Subject: ready-built racing quadcopter for our dealers

We sell radio-control aircraft through hobby dealers. Club pilots starting in first-person-view racing ask them for a craft that is already built. They bring their own battery, handset and goggles. Please design us an FPV racing quadcopter; we expect to build 2,000 a year.

It belongs to the 220 mm class, measured diagonally between motor centres, on five-inch propellers with the usual 5 mm bore. It must fly on three- or four-cell lithium packs with an XT60 plug, up to 16.8 V when full; the usual pack weighs 160 g. On a full four-cell pack each rotor should lift 8 N. Without its battery the craft should stay under 360 g.

Owners tinker. Flight boards with M3 holes on a 30.5 mm square must fit, and so must motors with 16 or 19 mm hole spacing. The camera takes M12 lenses and tilts by hand from level to 40 degrees. Video goes out at 5.8 GHz and 200 mW to goggles with circularly polarised aerials, from a standard SMA socket. The radio link is 2.4 GHz.

Beginners crash. Arms must carry full lift with three times the strength in hand, but we accept that some will break. An owner must then be able to change one at the field with hand tools, without soldering or taking the electronics down. Dealers have little shelf space, so keep the number of different spares low. Expect damp grass, not rain, and air from -5 to 40 °C.

Materials and bought parts should cost no more than €110 a craft. Price counts for more with these pilots than the last bit of stiffness.

We have a board assembly line, printers, mills, a sheet-metal corner, small moulding presses, lathes and routers. Outside firms do our casting, plating and anodising, heat treatment, grinding, springs and wire, laser cutting, foam and rubber.

# The design

**1. What the craft must lift and hold**

With an estimated 320 g of craft and a 160 g pack, flying weight is 0.48 × 9.81 = 4.7 N. Four rotors at 8 N give 32 N, 6.8 times that. Two loads follow: 8 N up at the end of each arm, and 0.16 × 9.81 × 6.8 = 11 N, taken as 12, from the pack on its deck at full thrust.

**2. Motors wide apart, so that the blades miss the body**

The propellers sweep 127 mm. A square layout with a 220 mm diagonal puts the motors 78 mm out each way. The blades would then reach in to 14 mm from the centreline and hit the front posts, which reach out to 17 mm. I place the motors at ±88 and ±66 mm. The blades stay 24.6 mm from the centreline, and neighbouring discs clear each other by 5 mm.

**3. Four loose arms under a double plate**

A one-piece cross would be lighter by its joints, but one broken arm would scrap it and bring all the electronics down. Separate arms win.

- Each arm lies under the main deck and centre plate, held by two M3 screws. The outer screw ends in a thin nut below the arm. The inner one sits under the boards, so it enters from below into a nut fixed in the centre plate.
- The boards stand on the centre plate alone, so one arm comes out by itself.
- One arm fits all four corners; two lie face down. That makes one spare.
- The motor slots take both hole spacings. Three lugs on the arm's end stand 1.8 mm beyond the motor and take knocks before it does.

**4. Phenolic laminate for the plates**

Carbon-epoxy is the obvious choice. It is about eight times stiffer and five times stronger, but it costs several times as much, conducts, and screens aerials. The price aim decides for phenolic laminate.

The arm is 18 × 4 mm, with 14.8 mm of width left at the outer screw, 84 mm from the motor axis. Stress is 8 × 84 / (14.8 × 4² / 6) = 17 MPa, against about 120 MPa. The price is flex: 8 × 84³ / (3 × 7,000 × 96) = 2.4 mm at the motor, where carbon would give 0.3 mm. The same outlines can be cut from carbon for owners who want it.

The decks and centre plate are 2, 1.5 and 2 mm thick. Six 35 mm aluminium posts carry the top deck, with the pack strapped on it. Its 12 N midway between posts gives 12 × 86 / 4 / (14.5 × 1.5² / 6) = 47 MPa beside the windows. Slung below, the pack would meet the ground first and need legs much longer than the 10 mm foam pads.

**5. Direct drive, held to 20 A**

A geared motor would add gears and a second shaft in the dirt. An outrunner with a 22 mm stator drives the propeller directly.

- Torque at 2,300 rpm per volt and 20 A: 9.55 / 2,300 × 20 = 0.083 N m.
- At 23,000 rpm that is 0.083 × 2,409 = 200 W. Lifting 8 N with this disc takes 130 W ideally, so the propeller must be 65% efficient.
- That speed generates 23,000 / 2,300 = 10 V, which leaves 6.8 V of a full four-cell pack for losses and control.

Left alone, the motor would draw more than 20 A on four cells, so each controller measures and limits its current.

Lift passes from nut to bell, then through a press fit to the 3 mm shaft. A clip and shim pass it to the lower bearing, which bears on a shoulder in the base. The shaft seat is 3.02 h5 in a 3 H6 bore, roughly 0.01 to 0.02 mm tight, because nothing else holds the bell on. Clockwise rotors have left-hand nuts, so drag tightens every nut.

**6. A camera that tilts through the roof**

The camera hangs on two M2 screws between 1.5 mm side plates, which tab into both decks. Their friction holds the angle. A bracket on the deck would need its own joint and screws. At 45 degrees the lens rises above the top deck, so the deck is notched there. The lens's lock ring then passes 0.4 mm below the deck, and the case's lower rear edge comes no nearer to the floor than 2.2 mm, at about 32 degrees.

**7. Boards, leads and aerials**

- The power board sits on 7 mm nylon pillars and the flight controller 6 mm above it, both on the 30.5 mm square.
- The flight controller is plugged, never soldered in place. Its two lower plugs have three and four poles, so they can't be swapped.
- Battery leads are 14 AWG, controller feeds 20 AWG. The controllers lie on the arms in the propellers' wash, which cools them.
- The transmitter is taped and tied on the tail, with the receiver under it. The receiver's aerial stands out behind the frame.
- A whip aerial would be simpler for video but is linearly polarised. Three tilted wire lobes under a cap give the goggles a roughly circular wave.

**8. Making 2,000 a year**

- Arms, decks, centre plate, side plates: routed from 4, 2 and 1.5 mm sheet. Tab slots have relieved corners, since a cutter leaves them round. The cut edges are then lacquered, 0.03 mm thick (not in the model yet); on the edges of tab and slot together that takes 4 × 0.03 = 0.12 mm of their 0.2 mm of play.
- Posts, motor bases, bells, flux rings, shafts, propeller nuts: turned. Bases and bells are then milled, and shafts hardened and ground.
- Propellers, camera case and back, antenna cup and dome: moulded, with draft.
- Landing pads: die-cut foam. Antenna lobes: bent copper wire.
- Speed controllers, power board, flight controller: our own board line, then lacquered with pads and sockets masked.
- Bought, mainly: stators, magnets, bearings, camera board, lens, transmitter, receiver, plug, strap, pillars and fasteners.

**9. Order of assembly**

1. Fix nuts and black pillars in the centre plate; lay it on the main deck and bolt on the arms.
2. Build each motor, solder it to its programmed controller, brush the joints with lacquer, shrink on the sleeve with its sign on top, and fit both to the arm.
3. Tape and tie transmitter and receiver; stand the posts.
4. Fit the power board, solder its leads while it lies open, and brush the joints with lacquer.
5. Add the flight controller and plug it in.
6. Drop in the camera with its side plates; screw on the antenna.
7. Close the top deck; add strap, pads, propellers and nuts.

To change an arm, the owner undoes four motor screws and two arm screws, and peels the controller off its tape. Motor and controller move to the new arm with their leads on; the arm needs a fresh strip of foam tape and a landing pad, and the screws fresh thread-locker.

**10. Check against the brief**

| Target | Verdict |
|---|---|
| 220 mm diagonal, five-inch propellers, 5 mm bore | met: 2 × 110 mm, 127 mm sweep, 5 mm stud |
| Three or four cells, XT60, 160 g pack | met by layout; strap hold to be tested, and the 12 V transmitter on three cells' 11.1 V and less |
| 8 N a rotor on a full four-cell pack | open: needs a 65% efficient propeller and cool controllers; to be tested on a thrust stand, and the blades reshaped if short |
| Under 360 g | 320 g estimated; to be weighed |
| 30.5 mm boards; 16 and 19 mm motors | met: M3 pillars on that square; slots 8 to 9.5 mm from the motor's axis |
| M12 lens, level to 40 degrees | met: 0 to 45 degrees; friction to be tested |
| 5.8 GHz, 200 mW, SMA, circular polarisation | first three met; polarisation only roughly circular, so it needs a taller cap; to be tested, and its hand matched to the goggles |
| 2.4 GHz link | receiver fitted; range to be tested |
| Arms three times stronger than full lift | met: about 7 times on the net section, and 3.5 times if the hole's edge doubles the stress, dry; damp arms to be load-tested at 40 °C |
| Arm change without soldering | met: six screws, reached with the boards in place |
| Few spares | met: one arm for all corners; propellers, bells and nuts come in two hands |
| Damp grass, -5 to 40 °C | to be tested; the stacked boards and the ends of the controllers' sleeves are open, and cut laminate edges take up water, so boards and edges are lacquered, with pads and sockets masked and the joints brushed over once soldered, at some cost in labour |
| €110 | not costed; parts list to be priced before release |
| 2,000 a year | processes suit it; line time not costed |

Weak spots, open but for the first:

- The arms flex and will break sooner than carbon ones, which the brief allows.
- Four motors at their limit, on an estimated 12.5 V each, take 4 × 20 × 12.5 = 1,000 W. That is 60 A from a full pack and about 68 A from a tired one, above the plug's 60 A rating for seconds. The flight controller must cap the sum at 60 A, or the plug's maker confirm the surge.
- There is no fuse; pulling the plug is the isolator. The buyer must be asked if that will do.
- The controllers may pass 100 °C by estimate, and must not run loaded in still air. Whoever picks the craft up by an arm could be burnt, so each controller's sleeve is printed with a hot-surface sign, and the instructions must say to lift the craft by its decks. Each controller also eases its current limit down as it heats, from 20 A at 100 °C to 10 A at 120 °C, rather than cut out in the air. This may cost lift: 10 A gives half the torque, and so about 4 N a rotor, but four rotors still lift 16 / 4.7 = 3.4 times the flying weight. That misses the brief's 8 N, so the controllers need a heat sink or transistors with less loss, for the burns too.
- The aerial's polarisation is only roughly circular, an estimated 3 to 4 dB off. It needs a taller cap, so that the lobes can tilt more steeply.

design.py (build123d, millimetres) builds the pieces and their assembly, and ends with product, the parts list, where each made piece names the folder of its shop programs. Its other words: bodies: what moves as one, the first standing still; joins: how the copies of a body hold; joints: a tree, each at 0 in the pose drawn; holds_by: the pair that keeps a setting, or hand, or load; cables: drawn only; order: each copy with the way it comes from, and how far; show: about six seconds of the product at work; carries: the load of its use; yearly: how many are made in a year; spec: the ratings, loads, sizes and flows of such a product; drives: what moves each axis; tools: tool points with their payload; balances: it walks, flies, swims or balances; tolerances: datums, sizes and fits that matter, by piece. Part 1 of 2:

FILE: design.py
from math import asin, atan2, cos, degrees, hypot, radians, sin, sqrt, tan

from build123d import *


ON = (Align.CENTER, Align.CENTER, Align.MIN)
UNDER = (Align.CENTER, Align.CENTER, Align.MAX)
QUADRANTS = [(-1, 1), (-1, -1), (1, 1), (1, -1)]  # rotors 1 to 4: rear right, front right, rear left, front left
M3_CLEAR, M3_CORE, M2_CLEAR = 3.2, 2.5, 2.2
M3_WASHER_T, M2_WASHER_T = 0.5, 0.3
DRILL_POINT = 0.3  # height of a 118 degree point, in diameters

# ---- Frame
MOTOR_X, MOTOR_Y = 88, 66
ARM_REACH = hypot(MOTOR_X, MOTOR_Y)
ARM_ANGLE = degrees(atan2(MOTOR_Y, MOTOR_X))
ARM_T, ARM_W = 4, 18
ARM_FLARE = 90  # where the arm starts to widen
ARM_SEAT_R, GUARD_R, GUARD_SPAN, GUARD_PITCH = 14, 15.8, 34, 62
ARM_GAP = 0.1  # the mitred roots meet in the middle, each this far short of it
CLIP_HOLE, PRESS_NUT_HOLE, STACK_HEAD_HOLE = 8, 4.2, 6
OUTER_BOLT = (24, 11.5)
INNER_BOLT = (6.5, 4.6)  # under the boards, so it goes in from below
STACK = 30.5  # standard flight controller hole square
PAD_L, PAD_W, PAD_T, PAD_R, PAD_AT = 30, 14, 10, 4, 75
DECK_T, CENTRE_T, TOP_T, SIDE_T = 2, 2, 1.5, 1.5
DECK_HALF, TAIL_HALF, NOSE_Y, TAIL_Y = 18.3, 17.3, -74, 63.5
LOBE_R, WAIST_X, CENTRE_END = 4.3, 16, 19.5
POST_D, POST_H, POST_THREAD, POST_DRILL, POST_EDGE = 5, 35, 6, 7.5, 0.2
SIDE_X, FRONT_POST_Y, MID_POST_Y, REAR_POST = 14.5, -67.5, -26, (15, 60)
POSTS = [(s * x, y) for x, y in ((SIDE_X, FRONT_POST_Y), (SIDE_X, MID_POST_Y), REAR_POST) for s in (-1, 1)]
EAR_R = 3.5
TAB_W, TAB_YS, TAB_PLAY, RELIEF_D = 4, (-62, -31.5), 0.2, 1.1
WINDOW, WINDOW_R, WINDOW_Y = 16, 3.5, 11.5
NOTCH_HALF, NOTCH_Y, TOP_NOSE_Y, TOP_NOSE_HALF = 11, -55, -71.3, 20.3
EYE, EYE_D, EYE_R = (5, 77), 6.5, 5.8
LEAD_SLOT_X, LEAD_SLOT_Y, LEAD_SLOT_W = -5.8, 69, 5
TIE_X, TIE_Y, TIE_W, TIE_T = 12, 51, 2.5, 1
FLOOR_SLOT_Y, FLOOR_SLIT_Y, FLOOR_WINDOW_YS = -66.5, -54, (-35, 24, 36.5)
ROOF_SLOT_Y, CAMERA_WINDOW_Y, TAIL_WINDOW_Y, STRAP_SLOT_X, EYE_SLOT_PITCH, EYE_SLOT_Y = -51.5, -40.7, 48, 14, 8, 65

ARM_Z = PAD_T
DECK_Z = ARM_Z + ARM_T
CENTRE_Z = DECK_Z + DECK_T
PILLAR_Z = CENTRE_Z + CENTRE_T
TOP_Z = CENTRE_Z + POST_H

# ---- Motor 2204, 2300 KV; heights from its foot
MOTOR_D, MOTOR_H, BASE_EDGE = 27.9, 16.5, 0.4
BASE_T, BASE_VENTS, BASE_VENT_W, BASE_VENT_H, BASE_VENT_R, BASE_VENT_CORNER = 3.9, 4, 8, 3.1, (7.1, 12.1), 2
FOOT_RADII = (8, 9.5)  # standard 16 x 19 cross of M3 holes
FOOT_HOLES = [(FOOT_RADII[k % 2] * cos(radians(45 + 90 * k)), FOOT_RADII[k % 2] * sin(radians(45 + 90 * k))) for k in range(4)]
TUBE_D, TUBE_GLUE, TUBE_TOP, TUBE_SHOULDER_D, TUBE_BORE = 9, 0.03, 12.5, 10.6, 6
BEARING_BORE, BEARING_D, BEARING_W, BEARING_PRESS = 3, 7, 3, 0.008  # 683; each outer ring sits on a shoulder, with retaining compound
STATOR_D, STATOR_H, STATOR_Z, TEETH, TOOTH_W = 22, 4, 6, 12, 1.7
YOKE_R, SHOE_R, COIL_H = 5.8, 10.2, 7
MAGNETS, MAGNET_H, MAGNET_SPAN, AIR_GAP = 14, 5, 21, 0.25
COMB_H, COMB_PLAY = 1, 0.5  # teeth under the bell that space the magnets; their play in degrees
RING_BORE, RING_Z, RING_H, RING_EDGE = 26, 4.6, 7, 0.15
SPIGOT_H, SPIGOT_GLUE, BELL_BORE, BELL_EAVE_Z = 1, 0.04, 24, 12.4
BELL_RIM_Z, BELL_CROWN_Z, SEAT_D = 13.4, 15.5, 11
BELL_VENTS, BELL_VENT_SPAN, BELL_VENT_R, BELL_VENT_Z = 5, 42, 6.5, 12.2
STUD_D, STUD_H, STUD_THREAD, STUD_PITCH, STUD_EDGE = 5, 12.5, 7.5, 0.8, 0.6
SHIM_T, CLIP_D, CLIP_T, GROOVE_D, GROOVE_W = 0.5, 6, 0.6, 2.3, 0.65
SHAFT_D = BEARING_BORE - 0.01  # slides in the bearings, so that the bell lifts out once the clip is off
SHAFT_FOOT, SHAFT_TOP, SHAFT_SEAT, SHAFT_PRESS, SHAFT_CORE = -2.2, 19, 3, 0.02, 2.8
SEAT_FIT, BORE_FIT = "h5", "H6"  # this press fit alone holds the bell against the thrust, and must stay tight in a hot motor
RACE_D, COLLAR_T = 4.3, 0.8  # the shaft is pressed in up to its collar, which is as wide as the bearing's inner ring
WAVE_T, WAVE_FITTED, WAVE_FREE = 0.08, 0.2, 0.35  # lifts the rotor against its clip with 1.7 N, and takes up 0.12 either way
REAMED_TO, DRILLED_TO, LEAD_IN = SHAFT_TOP + 0.5, SHAFT_TOP + 1.5, 0.3
RING_TOP = RING_Z + RING_H
SPIGOT_Z = RING_TOP - SPIGOT_H
COMB_Z = SPIGOT_Z - COMB_H
COLLAR_Z = TUBE_TOP + WAVE_FITTED
BELL_ROOF_Z = COLLAR_Z + COLLAR_T
GROOVE_Z = -SHIM_T - CLIP_T
NUT_H, NUT_D, NUT_FLANGE_D, NUT_FLANGE_T, NUT_BARREL = 12, 9.4, 11.6, 1.4, 5
NUT_THREAD, NUT_DRILL, NUT_CORE = 7.2, 8.4, 4.2
TOMMY_D, TOMMY_Z = 2, 9.2

# ---- Propeller 5040, three blades
HUB_D, HUB_H, HUB_BORE, BLADES, TIP_R = 13, 6.5, 5.1, 3, 2
BLADE_EDGE = 0.5  # the trailing edge is the thinnest land that the mould fills
ROOT_BLEND, BLEND_REACH = 0.6, 3.5  # how much each face swells toward the hub, and from how far out
# radius, trailing edge y, leading edge y, height of the chord's middle, blade angle, thickness
ROOT = [(3.5, -4.6, 4.6, 3.1, 19, 2.3), (5.5, -5.7, 5.8, 3.1, 19, 2.3), (7.7, -6.5, 6.6, 3.1, 19, 2.3), (10, -6.8, 6.9, 3.1, 19, 2)]
BLADE = [ROOT[-1], (24, -6.9, 7.4, 3.2, 21, 1.4), (42, -6.6, 6.4, 3.4, 20, 1.1), (54, -6.4, 3.7, 3.8, 17, 1), (63.4, -6.1, 0, 4.1, 14, 0.9)]
CAMBER = 0.035
ROTOR_POSES = [24, 100, 101, 35]
CLOCKWISE = [True, False, False, True]

# ---- Boards
PACK_VOLTS, DRIVE_AMPS = 16.8, 20  # a full 4S pack; the current that each speed controller limits its motor to
BOARD, BOARD_R, BOARD_T = 36, 2.7, 1.6
BLACK_PILLAR_H, PILLAR_H, PILLAR_AF = 7, 6, 5.5
PILLAR_STUD, PILLAR_THREAD, STACK_SCREW_L = 5, 4.5, 5  # the stack stands on the centre plate alone, so that an arm comes off by itself
POWER_Z = PILLAR_Z + BLACK_PILLAR_H
CONTROL_Z = POWER_Z + BOARD_T + PILLAR_H
BATTERY_PAD = (3.2, 11)  # plus and minus pads lie 2 mm or more apart everywhere
FEED_PADS = {1: ((7.6, 15), (9, 8)), -1: ((3.2, 15), (8.4, 15))}  # a drive's inner and outer pad, at the rear (1) and in front (-1)
BATTERY_SLOT, FEED_HOLE = (7, 1.8), 1.7
AUX_PADS = {"5V": (15.8, -2.8), "5G": (15.8, -5.4), "12V": (15.8, 5.4), "12G": (15.8, 2.8), "CELLS": (15.8, 7.9), "ALARM": (15.8, 10.4)}
PITCH, HEADER_COLUMNS, HEADER_ROWS, HEADER_Y, PIN = 2.54, 6, 3, -10.4, 0.64  # standard servo header
HEADER_PINS = [((c - (HEADER_COLUMNS - 1) / 2) * PITCH, HEADER_Y - r * PITCH) for c in range(HEADER_COLUMNS) for r in range(HEADER_ROWS)]
HEADER_HOLE, HEADER_TAIL, HEADER_BODY_Y, HEADER_TIP_Y = 1, 1.2, -16.8, -25
SERVO_PLUG_L, SERVO_PLUG_W, SERVO_PLUG_DEPTH = 8.5, 2.5, 6
SIDE_SOCKET_X, REAR_SOCKET = 14.7, (8.75, 14.7)
SH_SOCKET, SH_PLUG, SH_PITCH, SH_DEPTH = (2, 4.25, 2.9), (1, 5, 2), 1, 3  # JST SH: width beyond its poles, length, height
RECEIVER_POLES, POWER_POLES = 3, 4  # the two leads under the flight controller can't be swapped
SH_MOUTH_Y, SH_Z = REAR_SOCKET[1] + 2.6, CONTROL_Z - SH_SOCKET[2] / 2
PORT_HOLES = [(s * (5.7 + k * PITCH), 10) for s in (-1, 1) for k in range(4)]
SPARE_HOLES = [(s * 15.8, -7.4 - k * PITCH) for s in (-1, 1) for k in range(2)]
ESC_L, ESC_W, ESC_T, ESC_AT = 28, 13, 1.4, 61
ESC_PAD_X, ESC_FEED_Y, ESC_SIGNAL_Y, PHASE_PITCH = 12, 4.2, 0.9, 4.1
SLEEVE_L, SLEEVE_H, SLEEVE_T, TAPE_T = 31, 5.6, 0.3, 0.5
ESC_Z = DECK_Z + TAPE_T + SLEEVE_T + 1.7
LOOM_L, LOOM_W, LOOM_H = 9, 7, 2.8
RECEIVER = (21, 12, 3.5)  # under the tail, in the transmitter's tie
RECEIVER_Z = DECK_Z - TAPE_T - RECEIVER[2]
AERIAL_X, AERIAL_D, AERIAL_L = -6, 1.4, 39  # a stiff sleeve carries its last 31 mm, a quarter wave, out behind the frame

# ---- Camera; z is its optical axis, from the pivot
PIVOT_Y, PIVOT_Z, TILT, TILT_MAX, PIVOT_STEP = -46.5, 33.5, 17, 45, 5
TILT_MIN = -23  # it is flown at 0 to 45 degrees; slackened, it drops until the lens meets the deck
CASE, CASE_R, CASE_WALL, CASE_REAR, CASE_FRONT, DRAFT = 26, 3, 1.4, -6.5, 5, 1.5
NOSE_D, NOSE_TOP, TRUNNION_D = 16, 13.5, 7
INSERT_D, INSERT_L, INSERT_HOLE_L = 3, 3, 4
TRUNNION_X = SIDE_X - SIDE_T / 2
LENS_THREAD, LENS_PITCH, LENS_D, LENS_NECK, LENS_FRONT, GLASS_D, LOCK_RING_T = 12, 0.5, 14, 19.5, 26.5, 10, 2.7  # M12 board lens
SENSOR, SENSOR_T, SENSOR_Z, CASE_SCREW_Y, BACK_T = 22, 1.2, -3, 9, 1.4
BACK_Z = CASE_REAR - 0.2  # the back stands off the case, so that its screws always clamp the sensor board
CAMERA_SOCKET = (7, 3.4, 5.5)
CAMERA_SOCKET_Y = -4

# ---- Video transmitter and antenna
VTX_X, VTX_Y, VTX_W, VTX_L, VTX_H = -1.2, 50, 21, 25, 7.6
VTX_Z = CENTRE_Z + TAPE_T + SLEEVE_T
SMA_X, SMA_Z, SMA_Y, SMA_THREAD, SMA_PITCH = 6, 21.7, 65.5, 6.35, 0.706  # SMA, 1/4-36
SMA_NUT_AT, SMA_NUT_L, SMA_JACK_L = 5, 9.5, 9.5
COAX_D, COAX_RUN, COAX_R, COAX_BEND, COAX_RISE, BOOT_BEND = 3.6, 4.5, 21, 62, 17, 42
BOOT_D, FERRULE_D, FERRULE_L = 4.6, 5.3, 3.5
CAP_D, CAP_SEAM, CAP_H, CAP_WALL, CAP_NECK_D, CAP_NECK_H = 34, 8, 16.3, 1.2, 6.5, 4
LOBES, LOBE_WIRE, LOBE_REACH, LOBE_SPAN, LOBE_CORNER = 3, 0.8, 11.5, 130, 1.5
LOBE_TILT, LOBE_LIFT, FEED_Z, FEED_PIN, FEED_PIN_H = 19, 7, 10, 1, 2.2  # as steep as the cap allows, for circular polarisation

# ---- Battery plug XT60 and strap
PLUG_W, PLUG_T, PLUG_H, PLUG_COVER_H, CONTACT_PITCH, CONTACT_D, CONTACT_Z = 15.7, 8.1, 25.5, 10, 7.2, 3.5, 4
PLUG_AT, PLUG_AXIS, PLUG_ACROSS = (-7, 69.4, 79.7), (-3.5, -3, 25), (4, 5, 1)
STRAP_W, STRAP_T, STRAP_Y = 20, 0.9, 32
BUCKLE_AT, BUCKLE_BAR, BUCKLE_SPAN, BUCKLE_ANGLE = (26, 42), 2.4, 7.6, 25


def around(x, y):
    return [(sx * x, sy * y) for sx, sy in QUADRANTS]


def both(x, y):
    return [(-x, y), (x, y)]


def polar(r, angle):
    return (r * cos(radians(angle)), r * sin(radians(angle)))


def rounded_outline(corners):
    """A face from corners (x, y, radius)."""
    with BuildSketch() as outline:
        Polygon(*[c[:2] for c in corners], align=None)
        for x, y, r in corners:
            if r:
                fillet(outline.vertices().sort_by_distance((x, y, 0))[0], r)
    face = outline.face()
    return face if face.normal_at().Z > 0 else -face


def symmetric(half):
    """Corners of the +x half, front to rear, and their mirror image."""
    return half + [(-x, y, r) for x, y, r in reversed(half)]


def sector(r0, r1, span):
    with BuildSketch() as ring:
        Circle(r1)
        Circle(r0, mode=Mode.SUBTRACT)
        Polygon((0, 0), polar(2 * r1, -span / 2), polar(2 * r1, span / 2), align=None, mode=Mode.INTERSECT)
    return ring.sketch


def dog_bone(w, h):
    """A slot for a tab, its corners relieved for the cutter."""
    with BuildSketch() as slot:
        Rectangle(w, h)
        with GridLocations(0, h - RELIEF_D, 1, 2):
            SlotOverall(w + 0.8, RELIEF_D)
    return slot.sketch


# ---------------------------------------------------------------- frame

def make_arm():
    """One arm serves all four corners: two of them lie face down."""
    with BuildPart() as arm:
        with BuildSketch() as plan:
            flare = [(-5, -ARM_W / 2, 0), (ARM_FLARE, -ARM_W / 2, 20), (ARM_REACH - 4, -ARM_SEAT_R + 0.3, 12), (ARM_REACH + 3, -ARM_SEAT_R + 0.3, 0)]
            add(rounded_outline(flare + [(x, -y, r) for x, y, r in reversed(flare)]))
            with Locations(Rot(0, 0, -ARM_ANGLE) * Pos(ARM_GAP, ARM_GAP)):
                Rectangle(200, 200, align=Align.MIN, mode=Mode.INTERSECT)
            with Locations((ARM_REACH, 0)):
                Circle(ARM_SEAT_R - 0.3)
                for turn in (-GUARD_PITCH, 0, GUARD_PITCH):
                    add(sector(10, GUARD_R, GUARD_SPAN), rotation=turn)
            from_motor = lambda v: hypot(v.X - ARM_REACH, v.Y)
            fillet([v for v in plan.vertices() if abs(from_motor(v) - GUARD_R) < 0.01], 0.7)
            fillet([v for v in plan.vertices() if v.X > ARM_REACH and from_motor(v) < ARM_SEAT_R + 0.2], 1.2)
            Rectangle(6, 20, mode=Mode.SUBTRACT)  # blunt point of the root
            with Locations((ARM_REACH, 0)):
                Circle(CLIP_HOLE / 2, mode=Mode.SUBTRACT)
                with PolarLocations(sum(FOOT_RADII) / 2, 4, 45):  # slots for 16 and 19 mm motor feet
                    SlotCenterToCenter(FOOT_RADII[1] - FOOT_RADII[0], M3_CLEAR, mode=Mode.SUBTRACT)
            with Locations(Rot(0, 0, -ARM_ANGLE)), Locations(OUTER_BOLT, INNER_BOLT):
                Circle(M3_CLEAR / 2, mode=Mode.SUBTRACT)
        extrude(amount=ARM_T)
    return arm.part


def arm_lobes():
    """Corners of the +x edge where a plate reaches over the two arm roots."""
    x, y = OUTER_BOLT
    rear = [(x + LOBE_R + 1.4, y - 0.8, 4), (x + 1, y + LOBE_R + 1.3, 4)]
    return [(a, -b, r) for a, b, r in reversed(rear)] + [(WAIST_X - 1, 0, 3)] + rear


def make_main_deck():
    with BuildPart() as deck:
        with BuildSketch():
            nose = [(4.5, NOSE_Y + 2, 3), (8, NOSE_Y, 3), (DECK_HALF, NOSE_Y, 5), (DECK_HALF, -CENTRE_END, 3)]
            tail = [(TAIL_HALF, CENTRE_END + 0.5, 3), (TAIL_HALF, REAR_POST[1] - 4, 2), (REAR_POST[0] + EAR_R, REAR_POST[1] - 2, 2),
                    (REAR_POST[0] + EAR_R, TAIL_Y, EAR_R)]
            add(rounded_outline(symmetric(nose + arm_lobes() + tail)))
            with Locations(*around(*OUTER_BOLT), *around(*INNER_BOLT), *POSTS):
                Circle(M3_CLEAR / 2, mode=Mode.SUBTRACT)
            with GridLocations(STACK, STACK, 2, 2):  # room for the heads of the stack's screws
                Circle(STACK_HEAD_HOLE / 2, mode=Mode.SUBTRACT)
            with Locations(*[p for y in TAB_YS for p in both(SIDE_X, y)]):
                add(dog_bone(SIDE_T + TAB_PLAY, TAB_W + TAB_PLAY), mode=Mode.SUBTRACT)
            with Locations((0, FLOOR_SLOT_Y)):
                add(dog_bone(1.6, 7), rotation=90, mode=Mode.SUBTRACT)
            with Locations((0, FLOOR_SLIT_Y)):
                SlotOverall(10, 3, rotation=90, mode=Mode.SUBTRACT)
            with Locations(*[(0, y) for y in FLOOR_WINDOW_YS]):
                RectangleRounded(20, 6, 2, mode=Mode.SUBTRACT)
            with Locations(*both(TIE_X, TIE_Y)):  # for the transmitter's tie
                RectangleRounded(4.6, 4, 1.1, mode=Mode.SUBTRACT)
        extrude(amount=DECK_T)
    return deck.part


def make_centre_plate():
    with BuildPart() as plate:
        with BuildSketch():
            end = [(DECK_HALF - 1, CENTRE_END + 1, 4), (9, CENTRE_END - 2, 6)]
            add(rounded_outline(symmetric([(x, -y, r) for x, y, r in reversed(end)] + arm_lobes() + end)))
            with Locations(*around(*OUTER_BOLT), *around(STACK / 2, STACK / 2)):
                Circle(M3_CLEAR / 2, mode=Mode.SUBTRACT)
            with Locations(*around(*INNER_BOLT)):
                Circle(PRESS_NUT_HOLE / 2, mode=Mode.SUBTRACT)
        extrude(amount=CENTRE_T)
    return plate.part


def make_top_deck():
    post_x, post_y = REAR_POST
    side = [(NOTCH_HALF, NOTCH_Y, 4.5), (NOTCH_HALF, TOP_NOSE_Y, 3), (TOP_NOSE_HALF, TOP_NOSE_Y, 4.5), (TOP_NOSE_HALF, -57.5, 4), (DECK_HALF, -54, 4),
            (DECK_HALF, -2, 1.5), (DECK_HALF + 1.2, 0, 1.5), (DECK_HALF, 2, 1.5), (DECK_HALF - 0.3, post_y - 4, 0),
            (post_x + EAR_R, post_y + 2.3, 3), (post_x - 0.4, post_y + 4, 1.5)]
    left, right = LEAD_SLOT_X + LEAD_SLOT_W / 2, LEAD_SLOT_X - LEAD_SLOT_W / 2
    tail = [(EYE[0] + EYE_R - 1, EYE[1] + EYE_R, 5.5), (EYE[0] - EYE_R + 1, EYE[1] + EYE_R, 5), (EYE[0] - EYE_R, EYE[1] + 0.5, 1.2), (left, EYE[1] - 0.5, 1),
            (left, LEAD_SLOT_Y - LEAD_SLOT_W / 2, 2.4), (right, LEAD_SLOT_Y - LEAD_SLOT_W / 2, 2.4), (right, EYE[1] + 1.5, 1.2), (right - 3, EYE[1] + 1.5, 1.5)]
    with BuildPart() as deck:
        with BuildSketch():
            add(rounded_outline(side + tail + [(-x, y, r) for x, y, r in reversed(side)]))
            with Locations(*POSTS):
                Circle(M3_CLEAR / 2, mode=Mode.SUBTRACT)
            with Locations(EYE):
                Circle(EYE_D / 2, mode=Mode.SUBTRACT)
            with Locations((EYE[0], EYE_SLOT_Y)), GridLocations(EYE_SLOT_PITCH, 0, 2, 1):
                SlotOverall(3.6, 2.4, rotation=90, mode=Mode.SUBTRACT)
            with Locations((0, TAIL_WINDOW_Y)):
                RectangleRounded(22, 18, 2, mode=Mode.SUBTRACT)
            with Locations((0, WINDOW_Y), (0, -WINDOW_Y)):
                RectangleRounded(WINDOW, WINDOW, WINDOW_R, mode=Mode.SUBTRACT)
            with Locations(*around(STRAP_SLOT_X, WINDOW_Y)):
                SlotOverall(WINDOW, 3, rotation=90, mode=Mode.SUBTRACT)
            with Locations((0, MID_POST_Y)):
                SlotOverall(WINDOW, 3, mode=Mode.SUBTRACT)
            with Locations((0, CAMERA_WINDOW_Y)):
                RectangleRounded(WINDOW, 15, WINDOW_R, mode=Mode.SUBTRACT)
            with Locations((0, ROOF_SLOT_Y)):
                add(dog_bone(1.8, 8), rotation=90, mode=Mode.SUBTRACT)
            with Locations(*[p for y in TAB_YS for p in both(SIDE_X, y)]):
                add(dog_bone(SIDE_T + TAB_PLAY, TAB_W + TAB_PLAY), mode=Mode.SUBTRACT)
        extrude(amount=TOP_T)
    return deck.part


def make_side_plate():
    """Drawn flat about the camera's pivot: x runs aft, y up."""
    front, rear = FRONT_POST_Y + POST_D / 2 + 0.2 - PIVOT_Y, MID_POST_Y - POST_D / 2 - 0.2 - PIVOT_Y
    tabs = [y - PIVOT_Y for y in TAB_YS]
    with BuildPart() as plate:
        with BuildSketch():
            with Locations(((front + rear) / 2, 0)):
                Rectangle(rear - front, POST_H)
            for way, tab_h in ((1, TOP_T), (-1, DECK_T)):
                edge = way * POST_H / 2
                with Locations(*[(x, edge) for x in tabs]):
                    RectangleRounded(TAB_W, 2 * tab_h - 0.2, 0.4)
                with Locations(*[(x + s * (TAB_W + RELIEF_D) / 2, edge) for x, s in zip(tabs, (1, -1))]):
                    Circle(RELIEF_D / 2, mode=Mode.SUBTRACT)  # so that the shoulders seat
                for x, s in zip(tabs, (-1, 1)):
                    with Locations((x + s * (TAB_W / 2 + 1), edge)):
                        RectangleRounded(2, 1.6, RELIEF_D / 2, mode=Mode.SUBTRACT)
                add(rounded_outline([(-11, edge + way, 0), (-6.5, edge - way * 2.5, 3), (6.5, edge - way * 2.5, 3), (11, edge + way, 0)]), mode=Mode.SUBTRACT)
            with GridLocations(PIVOT_STEP, 0, 3, 1):
                Circle(M2_CLEAR / 2, mode=Mode.SUBTRACT)
        extrude(amount=SIDE_T)
    return plate.part


def make_post():
    with BuildPart() as post:
        with BuildSketch(Plane.XZ):
            end = [(0, POST_DRILL + DRILL_POINT * M3_CORE), (M3_CORE / 2, POST_DRILL), (M3_CORE / 2, POST_THREAD), (1.5, POST_THREAD), (1.5, 0),
                   (POST_D / 2 - POST_EDGE, 0), (POST_D / 2, POST_EDGE)]
            Polygon(*end, *[(r, POST_H - z) for r, z in reversed(end)], align=None)
        revolve(axis=Axis.Z)
    return post.part


def make_landing_pad():
    with BuildPart() as pad:
        with BuildSketch():
            RectangleRounded(PAD_L, PAD_W, PAD_R)
        extrude(amount=PAD_T)
    return pad.part


# ---------------------------------------------------------------- motor

def make_motor_base():
    inner, outer = BASE_VENT_R
    with BuildPart() as base:
        with BuildSketch(Plane.XZ):
            seat, tube, top_seat = (BEARING_D - BEARING_PRESS) / 2, (TUBE_D - TUBE_GLUE) / 2, TUBE_TOP - BEARING_W
            Polygon((seat + LEAD_IN, 0), (MOTOR_D / 2, 0), (MOTOR_D / 2, BASE_T - BASE_EDGE), (MOTOR_D / 2 - BASE_EDGE, BASE_T),
                    (TUBE_SHOULDER_D / 2, BASE_T), (TUBE_SHOULDER_D / 2, STATOR_Z),
                    (tube, STATOR_Z), (tube, TUBE_TOP - LEAD_IN), (tube - LEAD_IN, TUBE_TOP), (seat + LEAD_IN, TUBE_TOP), (seat, TUBE_TOP - LEAD_IN),
                    (seat, top_seat), (TUBE_BORE / 2, top_seat), (TUBE_BORE / 2, BEARING_W), (seat, BEARING_W), (seat, LEAD_IN), align=None)
        revolve(axis=Axis.Z)
        with BuildSketch():  # four vents; the leads leave by the one that faces the hub
            with PolarLocations(inner + 6, BASE_VENTS):
                RectangleRounded(12, BASE_VENT_W, BASE_VENT_CORNER)
        extrude(amount=BASE_VENT_H, mode=Mode.SUBTRACT)
        with BuildSketch():
            with PolarLocations((inner + outer) / 2, BASE_VENTS):
                RectangleRounded(outer - inner, BASE_VENT_W, BASE_VENT_CORNER)
        extrude(amount=BASE_T, mode=Mode.SUBTRACT)
        with Locations(*FOOT_HOLES):
            Cylinder(1.5, BASE_T, align=ON, mode=Mode.SUBTRACT)
    return base.part


def make_stator_core():
    with BuildPart() as core:
        with BuildSketch(Plane.XY.offset(STATOR_Z)):
            Circle(YOKE_R)
            with PolarLocations((YOKE_R + SHOE_R) / 2, TEETH):
                Rectangle(SHOE_R - YOKE_R + 0.6, TOOTH_W)
            with PolarLocations(0, TEETH):
                add(sector(SHOE_R, STATOR_D / 2, 23))
            Circle(TUBE_D / 2, mode=Mode.SUBTRACT)
        extrude(amount=STATOR_H)
    return core.part


def make_winding():
    """Twelve coils, and the cross-overs that connect them in three phases."""
    middle, r0, r1 = STATOR_Z + STATOR_H / 2, YOKE_R + 0.2, SHOE_R - 0.3
    with BuildPart() as coil:
        for r, w, h in ((r0, 3, COIL_H - 1.2), (r1, 4.7, COIL_H)):
            with BuildSketch(Plane.YZ.offset(r)), Locations((0, middle)):
                RectangleRounded(w, h, 0.4 * w)
        loft()
        with Locations((r0, 0, middle)):
            Box(STATOR_D, TOOTH_W, STATOR_H, mode=Mode.SUBTRACT)
    with BuildPart() as winding:
        with PolarLocations(0, TEETH):
            add(coil.part)
        with BuildSketch(Plane.XY.offset(STATOR_Z - 0.8)):
            Circle(r0 + 0.5)
            Circle(TUBE_SHOULDER_D / 2 + 0.3, mode=Mode.SUBTRACT)
        extrude(amount=0.6)
    return winding.part


def make_magnet():
    with BuildPart() as magnet:
        with BuildSketch():
            add(sector(STATOR_D / 2 + AIR_GAP, RING_BORE / 2 - 0.02, MAGNET_SPAN))
        extrude(amount=MAGNET_H)
    return magnet.part


def make_flux_ring():
    with BuildPart() as ring:
        with BuildSketch():
            Circle(MOTOR_D / 2)
            Circle(RING_BORE / 2, mode=Mode.SUBTRACT)
        extrude(amount=RING_H)
        chamfer(ring.edges().group_by(Axis.Z)[-1], RING_EDGE)
    return ring.part


def bell_vent():
    """One of the cooling windows, open at the rim."""
    far, near = MOTOR_D / 2 + 4, BELL_VENT_R
    slope = tan(radians(BELL_VENT_SPAN / 2))
    return rounded_outline([(near, -near * slope, 1.6), (far, -far * slope, 1.6), (far, far * slope, 1.6), (near, near * slope, 1.6)])


def make_bell():
    spigot, bore, top = (RING_BORE - SPIGOT_GLUE) / 2, SHAFT_SEAT / 2, MOTOR_H + STUD_H
    with BuildPart() as bell:
        with BuildSketch(Plane.XZ):
            Polygon((0, DRILLED_TO + DRILL_POINT * SHAFT_CORE), (SHAFT_CORE / 2, DRILLED_TO), (SHAFT_CORE / 2, REAMED_TO),
                    (bore, REAMED_TO), (bore, BELL_ROOF_Z + RING_EDGE), (bore + RING_EDGE, BELL_ROOF_Z),
                    (SEAT_D / 2 + 0.5, BELL_ROOF_Z), (BELL_BORE / 2, BELL_EAVE_Z), (BELL_BORE / 2, COMB_Z),
                    (spigot - RING_EDGE, COMB_Z), (spigot, COMB_Z + RING_EDGE), (spigot, RING_TOP), (MOTOR_D / 2, RING_TOP), (MOTOR_D / 2, BELL_RIM_Z),
                    (SEAT_D / 2, BELL_CROWN_Z), (SEAT_D / 2, MOTOR_H), (STUD_D / 2, MOTOR_H), (STUD_D / 2, top - STUD_EDGE), (STUD_D / 2 - STUD_EDGE, top), (0, top), align=None)
        revolve(axis=Axis.Z)
        with BuildSketch(Plane.XY.offset(BELL_VENT_Z)), PolarLocations(0, BELL_VENTS):
            add(bell_vent())
        extrude(amount=MOTOR_H, mode=Mode.SUBTRACT)
        with BuildSketch(Plane.XY.offset(COMB_Z)), PolarLocations(0, MAGNETS):  # a seat for each magnet
            add(sector(STATOR_D / 2, MOTOR_D / 2, MAGNET_SPAN + COMB_PLAY))
        extrude(amount=COMB_H, mode=Mode.SUBTRACT)
    return bell.part


def make_shaft():
    journal, seat = SHAFT_D / 2, (SHAFT_SEAT + SHAFT_PRESS) / 2
    with BuildPart() as shaft:
        with BuildSketch(Plane.XZ):
            Polygon((0, SHAFT_FOOT), (journal - LEAD_IN, SHAFT_FOOT), (journal, SHAFT_FOOT + LEAD_IN), (journal, COLLAR_Z), (RACE_D / 2, COLLAR_Z), (RACE_D / 2, BELL_ROOF_Z),
                    (seat, BELL_ROOF_Z), (seat, SHAFT_TOP - LEAD_IN), (seat - LEAD_IN, SHAFT_TOP), (0, SHAFT_TOP), align=None)
        revolve(axis=Axis.Z)
        with BuildSketch(Plane.XY.offset(GROOVE_Z)):  # groove for an E-clip DIN 6799
            Circle(BEARING_BORE)
            Circle(GROOVE_D / 2, mode=Mode.SUBTRACT)
        extrude(amount=GROOVE_W, mode=Mode.SUBTRACT)
    return shaft.part


def make_wave_washer():
    """Two waves, drawn at their free height."""
    rise = (WAVE_FREE - WAVE_T) / 2
    rims = [Edge.make_spline([(*polar(d / 2, a), rise + rise * cos(radians(2 * a))) for a in range(0, 360, 15)], periodic=True) for d in (BEARING_BORE + 0.1, RACE_D)]
    with BuildPart() as washer:
        extrude(Face.make_surface_from_curves(*rims), amount=WAVE_T, dir=(0, 0, 1))
    return washer.part


NUT_FLANGE = [(NUT_FLANGE_D / 2, NUT_FLANGE_T - 0.4), (NUT_FLANGE_D / 2 - 0.4, NUT_FLANGE_T), (NUT_D / 2 + 0.3, NUT_FLANGE_T), (NUT_D / 2, NUT_FLANGE_T + 0.3)]
NUT_DOME = [(NUT_D / 2, NUT_BARREL), (4.3, 7.9), (3.1, 10.5), (1.7, 11.6), (0, NUT_H)]  # two arcs, each by three points


def make_prop_nut():
    with BuildPart() as nut:
        with BuildSketch(Plane.XZ):
            with BuildLine():
                Polyline(NUT_DOME[-1], (0, NUT_DRILL + DRILL_POINT * NUT_CORE), (NUT_CORE / 2, NUT_DRILL), (NUT_CORE / 2, NUT_THREAD), (STUD_D / 2, NUT_THREAD),
                         (STUD_D / 2, 0), (NUT_FLANGE_D / 2, 0), *NUT_FLANGE, NUT_DOME[0])
                ThreePointArc(*NUT_DOME[:3])
                ThreePointArc(*NUT_DOME[2:])
            make_face()
        revolve(axis=Axis.Z)
        with Locations((0, 0, TOMMY_Z)):
            Cylinder(TOMMY_D / 2, NUT_FLANGE_D, rotation=(90, 0, 0), mode=Mode.SUBTRACT)
    return nut.part


def blade_point(row, u, side):
    """The point of a blade's upper (side 1) or lower (-1) face that lies u squared of the chord behind its round nose."""
    radius, trailing, leading, height, angle, thickness = row
    width, back = leading - trailing, u * u
    y = leading - back * width
    mean = height + (0.5 - back) * width * tan(radians(angle)) + 4 * CAMBER * width * back * (1 - back)
    swell = ROOT_BLEND * min(1.3, max(0, 1 - (hypot(radius, y) - HUB_D / 2) / BLEND_REACH) ** 2)
    return Vector(radius, y, mean + side * u * (1.3 * thickness * (1 - back) + BLADE_EDGE / 2 + swell * (2 - u)))


def blade_section(row):
    steps = [k / 8 for k in range(9)]
    upper, lower = ([blade_point(row, u, side) for u in steps] for side in (1, -1))
    return Face(Wire([Edge.make_spline(upper, parameters=steps), Edge.make_line(upper[-1], lower[-1]), Edge.make_spline(lower, parameters=steps)]))


def blade_through(rows):
    with BuildPart() as blade:
        loft([blade_section(row) for row in rows])
    return blade.part


def make_propeller_ccw():
    with BuildPart() as blade:
        add([blade_through(ROOT), blade_through(BLADE)])
        tip, trailing, leading = BLADE[-1][:3]
        with BuildSketch(Plane.XY.offset(-HUB_H)):  # rounds the tip's corners
            add(rounded_outline([(0, -20, 0), (tip - 0.1, trailing, TIP_R), (tip - 0.1, leading, 1.5 * TIP_R), (0, 45, 0)]))
        extrude(amount=3 * HUB_H, mode=Mode.INTERSECT)
    with BuildPart() as propeller:
        with BuildSketch(Plane.XZ):
            add(rounded_outline([(0, 0, 0), (HUB_D / 2 - 0.08, 0, 0.3), (HUB_D / 2, HUB_H / 2, 0), (HUB_D / 2 - 0.08, HUB_H, 0.3), (0, HUB_H, 0)]))
        revolve(axis=Axis.Z)
        with PolarLocations(0, BLADES):
            add(blade.part)
        Cylinder(HUB_BORE / 2, HUB_H, align=ON, mode=Mode.SUBTRACT)
    return propeller.part


def make_propeller_cw():
    with BuildPart() as propeller:
        add(make_propeller_ccw())
        mirror(about=Plane.XZ, mode=Mode.REPLACE)
    return propeller.part


# ---------------------------------------------------------------- boards

def stack_board(holes):
    with BuildPart() as board:
        with BuildSketch():
            RectangleRounded(BOARD, BOARD, BOARD_R)
            with GridLocations(STACK, STACK, 2, 2):
                Circle(M3_CLEAR / 2, mode=Mode.SUBTRACT)
            for x, y, d in holes:
                with Locations((x, y)):
                    Circle(d / 2, mode=Mode.SUBTRACT)
        extrude(amount=BOARD_T)
    return board.part


def feed_pads(sx, sy):
    """Inner and outer pad of a drive; at the rear the inner one has the pole of the battery pad beside it."""
    return [(sx * x, sy * y) for x, y in FEED_PADS[sy]]


def make_power_board():
    x, y = BATTERY_PAD
    with BuildPart() as board:
        add(stack_board([(*p, FEED_HOLE) for quadrant in QUADRANTS for p in feed_pads(*quadrant)] + [(*p, HEADER_HOLE) for p in AUX_PADS.values()]))
        with BuildSketch(), Locations(*both(x, y)):
            SlotOverall(*BATTERY_SLOT, rotation=90)
        extrude(amount=BOARD_T, mode=Mode.SUBTRACT)
    return board.part


def make_flight_controller():
    return stack_board([(x, y, HEADER_HOLE) for x, y in (*HEADER_PINS, *PORT_HOLES, *SPARE_HOLES)])


def make_speed_controller():
    with BuildPart() as board:
        with BuildSketch():
            RectangleRounded(ESC_L, ESC_W, 1)
            with Locations(*[(-ESC_PAD_X, s * ESC_FEED_Y) for s in (-1, 1)], *[(ESC_PAD_X, k * PHASE_PITCH) for k in (-1, 0, 1)]):
                Circle(FEED_HOLE / 2, mode=Mode.SUBTRACT)
        extrude(amount=ESC_T)
    return board.part


def make_header_pin(row):
    x, y = 0, HEADER_Y - row * PITCH
    height = (HEADER_ROWS - row - 0.5) * PITCH
    with BuildPart() as pin:
        with BuildLine(Plane.YZ):
            FilletPolyline((y, -BOARD_T - HEADER_TAIL), (y, height), (HEADER_TIP_Y, height), radius=0.8)
        with BuildSketch(Plane.XY.offset(-BOARD_T - HEADER_TAIL)), Locations((x, y)):
            Rectangle(PIN, PIN)
        sweep()
    return pin.part


def make_header_body():
    with BuildPart() as body:
        with BuildSketch(Plane.XZ.offset(-HEADER_BODY_Y)), Locations((0, HEADER_ROWS * PITCH / 2)):
            Rectangle(HEADER_COLUMNS * PITCH, HEADER_ROWS * PITCH)
            with GridLocations(PITCH, PITCH, HEADER_COLUMNS, HEADER_ROWS):
                Rectangle(PIN - 0.04, PIN - 0.04, mode=Mode.SUBTRACT)
        extrude(amount=PITCH)
    return body.part


def make_servo_plug():
    with BuildPart() as plug:
        with BuildSketch(Plane.XZ.offset(PITCH - HEADER_BODY_Y)), Locations((0, HEADER_ROWS * PITCH / 2)):
            Rectangle(SERVO_PLUG_W, HEADER_ROWS * PITCH)
        extrude(amount=SERVO_PLUG_L)
        chamfer(plug.edges().filter_by(Axis.Y), 0.3)
        with BuildSketch(Plane.XZ.offset(PITCH - HEADER_BODY_Y)), Locations((0, HEADER_ROWS * PITCH / 2)), GridLocations(0, PITCH, 1, HEADER_ROWS):
            Rectangle(PIN - 0.04, PIN - 0.04)
        extrude(amount=SERVO_PLUG_DEPTH, mode=Mode.SUBTRACT)
    return plug.part


def make_board_socket(poles):
    """Its mouth is at the origin, and faces +y."""
    with BuildPart() as socket:
        Box(poles * SH_PITCH + SH_SOCKET[0], *SH_SOCKET[1:], align=(Align.CENTER, Align.MAX, Align.CENTER))
        Box(poles * SH_PITCH + SH_PLUG[0] - 0.04, 2 * SH_DEPTH, SH_PLUG[2] - 0.04, mode=Mode.SUBTRACT)
    return socket.part


def make_lead_plug(poles):
    w, l, h = poles * SH_PITCH + SH_PLUG[0], *SH_PLUG[1:]
    with BuildPart() as plug:
        with Locations((0, l / 2 - SH_DEPTH, 0)):
            Box(w, l, h)
        with Locations((0, l - SH_DEPTH, 0)):  # lugs for the fingers
            Box(w + 2, 0.9, h, align=(Align.CENTER, Align.MAX, Align.CENTER))
    return plug.part


def make_esc_sleeve():
    """Heat-shrink tube, drawn in where it runs past the board's ends."""
    def shape(less):
        stations = [(-SLEEVE_L / 2, 0.6), (-ESC_L / 2, 0), (ESC_L / 2, 0), (SLEEVE_L / 2, 0.6)]
        with BuildPart() as tube:
            for x, shrunk in stations:
                with BuildSketch(Plane.YZ.offset(x)), Locations((0, SLEEVE_H / 2 + shrunk)):
                    RectangleRounded(ESC_W + 2 * (SLEEVE_T - less - shrunk), SLEEVE_H - 2 * (less + shrunk), 1.5 - less)
            loft(ruled=True)
        return tube.part
    with BuildPart() as sleeve:
        add(shape(0))
        add(shape(SLEEVE_T), mode=Mode.SUBTRACT)
    return sleeve.part


def make_lead_sleeve():
    with BuildPart() as sleeve:
        with BuildSketch(Plane.YZ), Locations((0, LOOM_H / 2)):
            SlotOverall(LOOM_W, LOOM_H)
            SlotOverall(LOOM_W - 1, LOOM_H - 1, mode=Mode.SUBTRACT)
        extrude(amount=-LOOM_L)
    return sleeve.part


def make_tape(length, width):
    with BuildPart() as tape:
        Box(length, width, TAPE_T, align=ON)
    return tape.part


def make_receiver():
    w, l, h = RECEIVER
    with BuildPart() as receiver:
        Box(w, l, h, align=ON)
        fillet(receiver.edges().filter_by(Axis.Y), 1.4)
    return receiver.part


def make_aerial():
    with BuildPart() as aerial:
        with BuildSketch(Plane.XZ.offset(-RECEIVER[1] / 2)), Locations((AERIAL_X, RECEIVER[2] / 2)):
            Circle(AERIAL_D / 2)
        extrude(amount=-AERIAL_L)
    return aerial.part


# ---------------------------------------------------------------- camera

def case_shell(less, z0, z1):
    """The case's drafted outside, or what lies a wall's thickness within it."""
    with BuildPart() as shell:
        with BuildSketch(Plane.XY.offset(z0)):
            RectangleRounded(CASE - 2 * less, CASE - 2 * less, CASE_R - less)
        extrude(amount=z1 - z0, taper=DRAFT)
    return shell.part


def make_camera_case():
    ceiling = CASE_FRONT - CASE_WALL
    with BuildPart() as room:
        add(case_shell(CASE_WALL, CASE_REAR, ceiling))
        fillet(room.edges().group_by(Axis.Z)[-1], 0.5)
        with BuildSketch(Plane.XY.offset(SENSOR_Z)):
            with Locations(*both(CASE / 2, 0)):
                RectangleRounded(9, 6, 1.5)  # ribs that take the pivot inserts
            with Locations((0, CASE / 2), (0, -CASE / 2)):
                RectangleRounded(3.6, 2 * (CASE / 2 - CASE_SCREW_Y + 1.8), 1.6)  # ribs that take the back's screws
        extrude(amount=CASE_FRONT - SENSOR_Z, taper=-1, mode=Mode.SUBTRACT)
    with BuildPart() as case:
        add(case_shell(0, CASE_REAR, CASE_FRONT))
        fillet(case.edges().group_by(Axis.Z)[-1], 1.2)
        with BuildSketch(Plane.XY.offset(CASE_FRONT)):
            Circle(NOSE_D / 2)
        extrude(amount=NOSE_TOP - CASE_FRONT, taper=DRAFT)
        fillet(case.faces().filter_by(Plane.XY).sort_by(Axis.Z)[1].inner_wires()[0].edges(), 0.6)
        Cylinder(TRUNNION_D / 2, 2 * TRUNNION_X, rotation=(0, 90, 0))
        add(room.part, mode=Mode.SUBTRACT)
        Cylinder(LENS_THREAD / 2, NOSE_TOP, align=ON, mode=Mode.SUBTRACT)
        with Locations(*[(s * (TRUNNION_X - INSERT_HOLE_L / 2), 0, 0) for s in (-1, 1)]):
            Cylinder(INSERT_D / 2, INSERT_HOLE_L, rotation=(0, 90, 0), mode=Mode.SUBTRACT)
        with Locations((0, CASE_SCREW_Y, SENSOR_Z), (0, -CASE_SCREW_Y, SENSOR_Z)):
            Cone(0.7, 0.63, 6.4, align=ON, mode=Mode.SUBTRACT)
    return case.part

def make_camera_back():
    with BuildPart() as back:
        with BuildSketch(Plane.XY.offset(BACK_Z)):
            RectangleRounded(CASE, CASE, CASE_R)
        extrude(amount=-BACK_T, taper=DRAFT)
        with BuildSketch(Plane.XY.offset(BACK_Z)):  # lip that centres it in the case
            lip = CASE - 2 * CASE_WALL - 0.3
            RectangleRounded(lip, lip, CASE_R - CASE_WALL)
            RectangleRounded(lip - 2, lip - 2, 0.6, mode=Mode.SUBTRACT)
        extrude(amount=1.2)
        with Locations((0, CASE_SCREW_Y, BACK_Z), (0, -CASE_SCREW_Y, BACK_Z)):
            Cylinder(2, SENSOR_Z - SENSOR_T - BACK_Z, align=ON)  # presses the sensor board on its ribs
            Cylinder(1, 10, mode=Mode.SUBTRACT)
        with Locations((0, CAMERA_SOCKET_Y, BACK_Z)):
            Box(CAMERA_SOCKET[0] + 0.6, CAMERA_SOCKET[1] + 0.6, 10, mode=Mode.SUBTRACT)
    return back.part


def make_sensor_board():
    with BuildPart() as board:
        with BuildSketch(Plane.XY.offset(SENSOR_Z)):
            RectangleRounded(SENSOR, SENSOR, 2)
            with Locations((0, CASE_SCREW_Y), (0, -CASE_SCREW_Y)):
                Circle(1, mode=Mode.SUBTRACT)
        extrude(amount=-SENSOR_T)
        with Locations((0, 0, SENSOR_Z)):
            Box(11, 11, 2.5, align=ON)  # 1/3 inch CCD
        with Locations((0, CAMERA_SOCKET_Y, SENSOR_Z - SENSOR_T)):
            Box(*CAMERA_SOCKET, align=UNDER)
    return board.part


def make_lens():
    with BuildPart() as lens:
        with BuildSketch(Plane.XZ):
            Polygon((3, CASE_FRONT), (LENS_THREAD / 2, CASE_FRONT), (LENS_THREAD / 2, LENS_NECK), (LENS_D / 2, LENS_NECK + 0.8), (LENS_D / 2, LENS_FRONT - 0.4),
                    (LENS_D / 2 - 0.4, LENS_FRONT), (GLASS_D / 2 + 0.6, LENS_FRONT), (GLASS_D / 2, LENS_FRONT - 0.8), (GLASS_D / 2, LENS_FRONT - 1.4),
                    (GLASS_D / 2 + 0.6, LENS_FRONT - 1.4), (GLASS_D / 2 + 0.6, LENS_FRONT - 3), (3, LENS_FRONT - 3), align=None)
        revolve(axis=Axis.Z)
    return lens.part


def make_lens_glass():
    with BuildPart() as glass:
        with BuildSketch(Plane.XZ):
            with BuildLine():
                Polyline((0, LENS_FRONT - 0.2), (0, CASE_FRONT + 1), (3, CASE_FRONT + 1), (3, LENS_FRONT - 3), (GLASS_D / 2 + 0.6, LENS_FRONT - 3),
                         (GLASS_D / 2 + 0.6, LENS_FRONT - 1.4), (GLASS_D / 2, LENS_FRONT - 1.4), (GLASS_D / 2, LENS_FRONT - 1))
                TangentArc((0, LENS_FRONT - 0.2), (GLASS_D / 2, LENS_FRONT - 1), tangent=(1, 0))
            make_face()
        revolve(axis=Axis.Z)
    return glass.part


def make_lock_ring():
    with BuildPart() as ring:
        with BuildSketch(Plane.XY.offset(NOSE_TOP)):
            Circle(NOSE_D / 2)
            Circle(LENS_THREAD / 2, mode=Mode.SUBTRACT)
            with PolarLocations(NOSE_D / 2 + 0.15, 24):
                Circle(0.6, mode=Mode.SUBTRACT)
        extrude(amount=LOCK_RING_T)
    return ring.part


# ---------------------------------------------------------------- transmitter and antenna

VTX_BOARD_Z, VTX_BOARD_T = 3.3, 1.2


def make_transmitter_board():
    with BuildPart() as board:
        with Locations((0, 0, VTX_BOARD_Z)):
            Box(VTX_W, VTX_L, VTX_BOARD_T, align=ON)
    return board.part


def make_transmitter_shield():
    with BuildPart() as shield:
        Box(VTX_W - 3, VTX_L - 3, VTX_BOARD_Z, align=ON)
    return shield.part


def on_transmitter(x, y, w, l, h):
    with BuildPart() as part:
        with Locations((x, y, VTX_BOARD_Z + VTX_BOARD_T)):
            Box(w, l, h, align=ON)
        chamfer(part.edges().group_by(Axis.Z)[-1], 0.3)
    return part.part


VTX_PART_H = VTX_H - VTX_BOARD_Z - VTX_BOARD_T


def make_transmitter_socket():
    return on_transmitter(-2, -VTX_L / 2 + 2, 11, 4, VTX_PART_H)


def make_channel_switch():
    return on_transmitter(2, -3.5, 12, 6, VTX_PART_H)


def make_transmitter_choke():
    return on_transmitter(-5, 6, 6, 6, VTX_PART_H)


def make_transmitter_sleeve():
    with BuildPart() as sleeve:
        with BuildSketch(Plane.XZ), Locations((0, VTX_H / 2)):
            RectangleRounded(VTX_W + 2 * SLEEVE_T, VTX_H + 2 * SLEEVE_T, 1.4 + SLEEVE_T)
            RectangleRounded(VTX_W, VTX_H, 1.4, mode=Mode.SUBTRACT)
        extrude(amount=VTX_L / 2, both=True)
    return sleeve.part


def make_cable_tie():
    """Round the transmitter, through the deck and round the receiver."""
    w, low, high = VTX_W + 2 * SLEEVE_T, RECEIVER_Z - VTX_Z, VTX_H + SLEEVE_T
    with BuildPart() as tie:
        with BuildSketch(Plane.XZ), Locations((0, (low + high) / 2)):
            RectangleRounded(w + 2 * TIE_T, high - low + 2 * TIE_T, 1.5 + TIE_T)
            RectangleRounded(w, high - low, 1.5, mode=Mode.SUBTRACT)
        extrude(amount=TIE_W / 2, both=True)
        with Locations((-w / 2 + 4, 0, low)):
            Box(4.5, 4.5, 3.5, align=UNDER)
    return tie.part


def make_sma_jack():
    """Along z from its flange; one flat leg is soldered on the board."""
    reach = SMA_Y - VTX_Y - VTX_L / 2
    with BuildPart() as jack:
        Box(7, 7, 1.6, align=ON)
        Cylinder(SMA_THREAD / 2, SMA_JACK_L, align=ON)
        Cylinder(2, reach, align=UNDER)
        with Locations((0, SMA_Z - VTX_Z - VTX_BOARD_Z - VTX_BOARD_T, 0)):
            Box(5, 1, reach + 3, align=(Align.CENTER, Align.MAX, Align.MAX))
    return jack.part


def make_sma_plug():
    with BuildPart() as plug:
        with BuildSketch(Plane.XY.offset(SMA_NUT_AT + 1.5)):
            RegularPolygon(4, 6, major_radius=False)
        extrude(amount=SMA_NUT_L - 3)
        with BuildSketch(Plane.XZ):  # chamfers the hexagon's corners
            low, high = SMA_NUT_AT + 1.5, SMA_NUT_AT + SMA_NUT_L - 1.5
            Polygon((0, low), (3.9, low), (4.8, low + 0.6), (4.8, high - 0.6), (3.9, high), (0, high), align=None)
        revolve(axis=Axis.Z, mode=Mode.INTERSECT)
        with Locations((0, 0, SMA_NUT_AT)):
            Cylinder(3.85, SMA_NUT_L - 0.8, align=ON)
            Cylinder(3, SMA_NUT_L, align=ON)
        Cylinder(SMA_THREAD / 2, SMA_JACK_L, align=ON, mode=Mode.SUBTRACT)
    return plug.part


STEM_START = SMA_Y + SMA_NUT_AT + SMA_NUT_L
STEM_BEND_END = (STEM_START + COAX_RUN + COAX_R * sin(radians(COAX_BEND)), SMA_Z + COAX_R * (1 - cos(radians(COAX_BEND))))
CAP_PLACE = Pos(SMA_X, *STEM_BEND_END) * Rot(COAX_BEND - 90, 0, 0) * Pos(0, 0, COAX_RISE)


def along_stem(outer, inner, bend, rise):
    with BuildPart() as stem:
        with BuildLine(Plane.YZ.offset(SMA_X)):
            run = Line((STEM_START, SMA_Z), (STEM_START + COAX_RUN, SMA_Z))
            arc = CenterArc((STEM_START + COAX_RUN, SMA_Z + COAX_R), COAX_R, -90, bend)
            if rise:
                PolarLine(arc @ 1, rise, bend)
        with BuildSketch(Plane.XZ.offset(-STEM_START)), Locations((SMA_X, SMA_Z)):
            Circle(outer / 2)
            if inner:
                Circle(inner / 2, mode=Mode.SUBTRACT)
        sweep()
    return stem.part


def make_antenna_stem():
    """Semi-rigid coaxial cable; its core stands out of the screen to feed the lobes."""
    with BuildPart() as stem:
        add(along_stem(COAX_D, 0, COAX_BEND, COAX_RISE + FEED_Z + 0.2))
        with Locations(CAP_PLACE * Pos(0, 0, FEED_Z)):
            Cylinder(FEED_PIN / 2, FEED_PIN_H, align=ON)
    return stem.part


def make_antenna_boot():
    """Heat-shrink tube, which swells over the plug's ferrule."""
    with BuildPart() as boot:
        add(along_stem(BOOT_D, COAX_D + 0.02, BOOT_BEND, 0))
        with BuildSketch(Plane.XY.offset(SMA_Z)), Locations((SMA_X, STEM_START)):
            Polygon((COAX_D / 2 + 0.2, 0), (FERRULE_D / 2, 0), (FERRULE_D / 2, FERRULE_L), (COAX_D / 2 + 0.2, COAX_RUN), align=None)
        revolve(axis=Axis((SMA_X, 0, SMA_Z), (0, 1, 0)))
    return boot.part


def make_antenna_cup():
    rim, neck, bore = CAP_D / 2, CAP_NECK_D / 2, COAX_D / 2 + 0.03
    with BuildPart() as cup:
        with BuildSketch(Plane.XZ):
            add(rounded_outline([(bore, 0, 0), (neck - 0.1, 0, 0), (neck + 0.1, CAP_NECK_H, 0.8), (rim - 0.2, CAP_NECK_H + 1.2, 2.6), (rim, CAP_SEAM, 0),
                                 (rim - CAP_WALL, CAP_SEAM, 0), (rim - CAP_WALL - 0.1, CAP_NECK_H + 1.2 + CAP_WALL, 1.2), (bore, CAP_NECK_H + CAP_WALL, 0)]))
        revolve(axis=Axis.Z)
    return cup.part


def make_antenna_dome():
    rim, lip = CAP_D / 2, CAP_D / 2 - CAP_WALL - 0.12
    with BuildPart() as dome:
        with BuildSketch(Plane.XZ):
            with BuildLine():
                Bezier((rim, CAP_SEAM), (rim - 0.2, CAP_SEAM + 6.6), (11, CAP_H), (0, CAP_H))
                Line((0, CAP_H), (0, CAP_H - CAP_WALL))
                Bezier((0, CAP_H - CAP_WALL), (11, CAP_H - CAP_WALL), (lip - 1.1, CAP_SEAM + 6.4), (lip - 1, CAP_SEAM))
                Polyline((lip - 1, CAP_SEAM), (lip - 1, CAP_SEAM - 0.8), (lip - 0.1, CAP_SEAM - 0.8), (lip, CAP_SEAM), (rim, CAP_SEAM))  # locating lip
            make_face()
        revolve(axis=Axis.Z)
    return dome.part


LOBE_FEET = (COAX_D / 2 + 0.2, FEED_PIN / 2 + 0.4)  # one leg ends on the screen, the other on the core
LOBE_TURN = degrees(asin(LOBE_CORNER / (LOBE_REACH - LOBE_CORNER)))
LOBE_LEG = sqrt((LOBE_REACH - LOBE_CORNER) ** 2 - LOBE_CORNER ** 2)


def make_antenna_lobe():
    """An arc of wire between two radial legs; the leg to the core is lifted clear of the screen."""
    with BuildPart() as lobe:
        with BuildLine():
            out = Line(polar(LOBE_FEET[0], -LOBE_SPAN / 2), polar(LOBE_LEG, -LOBE_SPAN / 2))
            first = JernArc(out @ 1, out % 1, LOBE_CORNER, 90 + LOBE_TURN)
            rim = JernArc(first @ 1, first % 1, LOBE_REACH, LOBE_SPAN - 2 * LOBE_TURN)
            second = JernArc(rim @ 1, rim % 1, LOBE_CORNER, 90 + LOBE_TURN, mode=Mode.PRIVATE)
            back = Line(second @ 1, polar(LOBE_FEET[1], LOBE_SPAN / 2), mode=Mode.PRIVATE)
            add([edge.rotate(Axis(rim @ 1, rim % 1), LOBE_LIFT) for edge in (second.edge(), back.edge())])
        with BuildSketch(Plane(out @ 0, z_dir=out % 0)):
            Circle(LOBE_WIRE / 2)
        sweep()
    return lobe.part


# ---------------------------------------------------------------- battery plug and strap

def plug_section(grow):
    """The keyed outline of an XT60: the minus end is bevelled."""
    w, t, bevel = PLUG_W / 2 + grow, PLUG_T / 2 + grow, 2.6 + 0.6 * grow
    return rounded_outline([(w, -t, 0.6), (w, t, 0.6), (-w + bevel, t, 0.6), (-w, t - bevel, 0.6), (-w, -t + bevel, 0.6), (-w + bevel, -t, 0.6)])


def plug_scallops():
    """The housing's collar reaches over the cover in three waves on each face."""
    with BuildPart() as scallops:
        with BuildSketch(Plane.XY.offset(PLUG_COVER_H)):
            add(plug_section(0.4))
            add(plug_section(-0.6), mode=Mode.SUBTRACT)
        extrude(amount=-1.5)
        with BuildSketch(Plane.XZ), Locations((0.6, PLUG_COVER_H + 1.5)), GridLocations(5, 0, 3, 1):
            Circle(2.6)
        extrude(amount=PLUG_T, both=True, mode=Mode.INTERSECT)
    return scallops.part


def make_plug_housing():
    with BuildPart() as housing:
        with BuildSketch(Plane.XY.offset(PLUG_COVER_H)):
            add(plug_section(0))
        extrude(amount=PLUG_H - PLUG_COVER_H)
        with BuildSketch(Plane.XY.offset(PLUG_COVER_H)):
            add(plug_section(0.4))
        extrude(amount=1.2)
        add(plug_scallops())
        with BuildSketch(Plane.XY.offset(PLUG_H)):
            add(plug_section(-0.8))
        extrude(amount=-8, mode=Mode.SUBTRACT)
        with Locations((0, 0, PLUG_H - 1)):
            Box(1, PLUG_T - 1, 7, align=UNDER)  # barrier between the contacts
        with Locations(*[(1, s * PLUG_T / 2, PLUG_COVER_H + 3.8) for s in (-1, 1)]):
            Box(10.5, 0.8, 3.4, mode=Mode.SUBTRACT)  # sunk panels
        with GridLocations(CONTACT_PITCH, 0, 2, 1):
            Cylinder(CONTACT_D / 2, PLUG_H, align=ON, mode=Mode.SUBTRACT)
    return housing.part


def make_plug_cover():
    with BuildPart() as cover:
        for z, grow in ((0, -0.5), (PLUG_COVER_H, 0.3)):
            with BuildSketch(Plane.XY.offset(z)):
                add(plug_section(grow))
        loft()
        chamfer(cover.edges().group_by(Axis.Z)[0], 0.5)
        with Locations(*[(0, s * (PLUG_T / 2 - 0.6 + 0.08 * z), z) for s in (-1, 1) for z in (2, 4.3, 6.6)]):
            Cylinder(0.6, 9, rotation=(0, 90, 0))  # grip ribs
        add(plug_scallops(), mode=Mode.SUBTRACT)
        with GridLocations(CONTACT_PITCH, 0, 2, 1):
            Cylinder(CONTACT_D / 2 + 0.2, PLUG_COVER_H, align=ON, mode=Mode.SUBTRACT)
    return cover.part


def make_plug_contact():
    with BuildPart() as contact:
        with Locations((0, 0, CONTACT_Z)):
            Cylinder(CONTACT_D / 2, PLUG_H - CONTACT_Z - 1, align=ON)
        fillet(contact.edges().group_by(Axis.Z)[-1], 0.8)
        with Locations((0, 0, PLUG_H)):
            Box(CONTACT_D, 0.5, 6, align=UNDER, mode=Mode.SUBTRACT)
            Box(0.5, CONTACT_D, 6, align=UNDER, mode=Mode.SUBTRACT)
    return contact.part
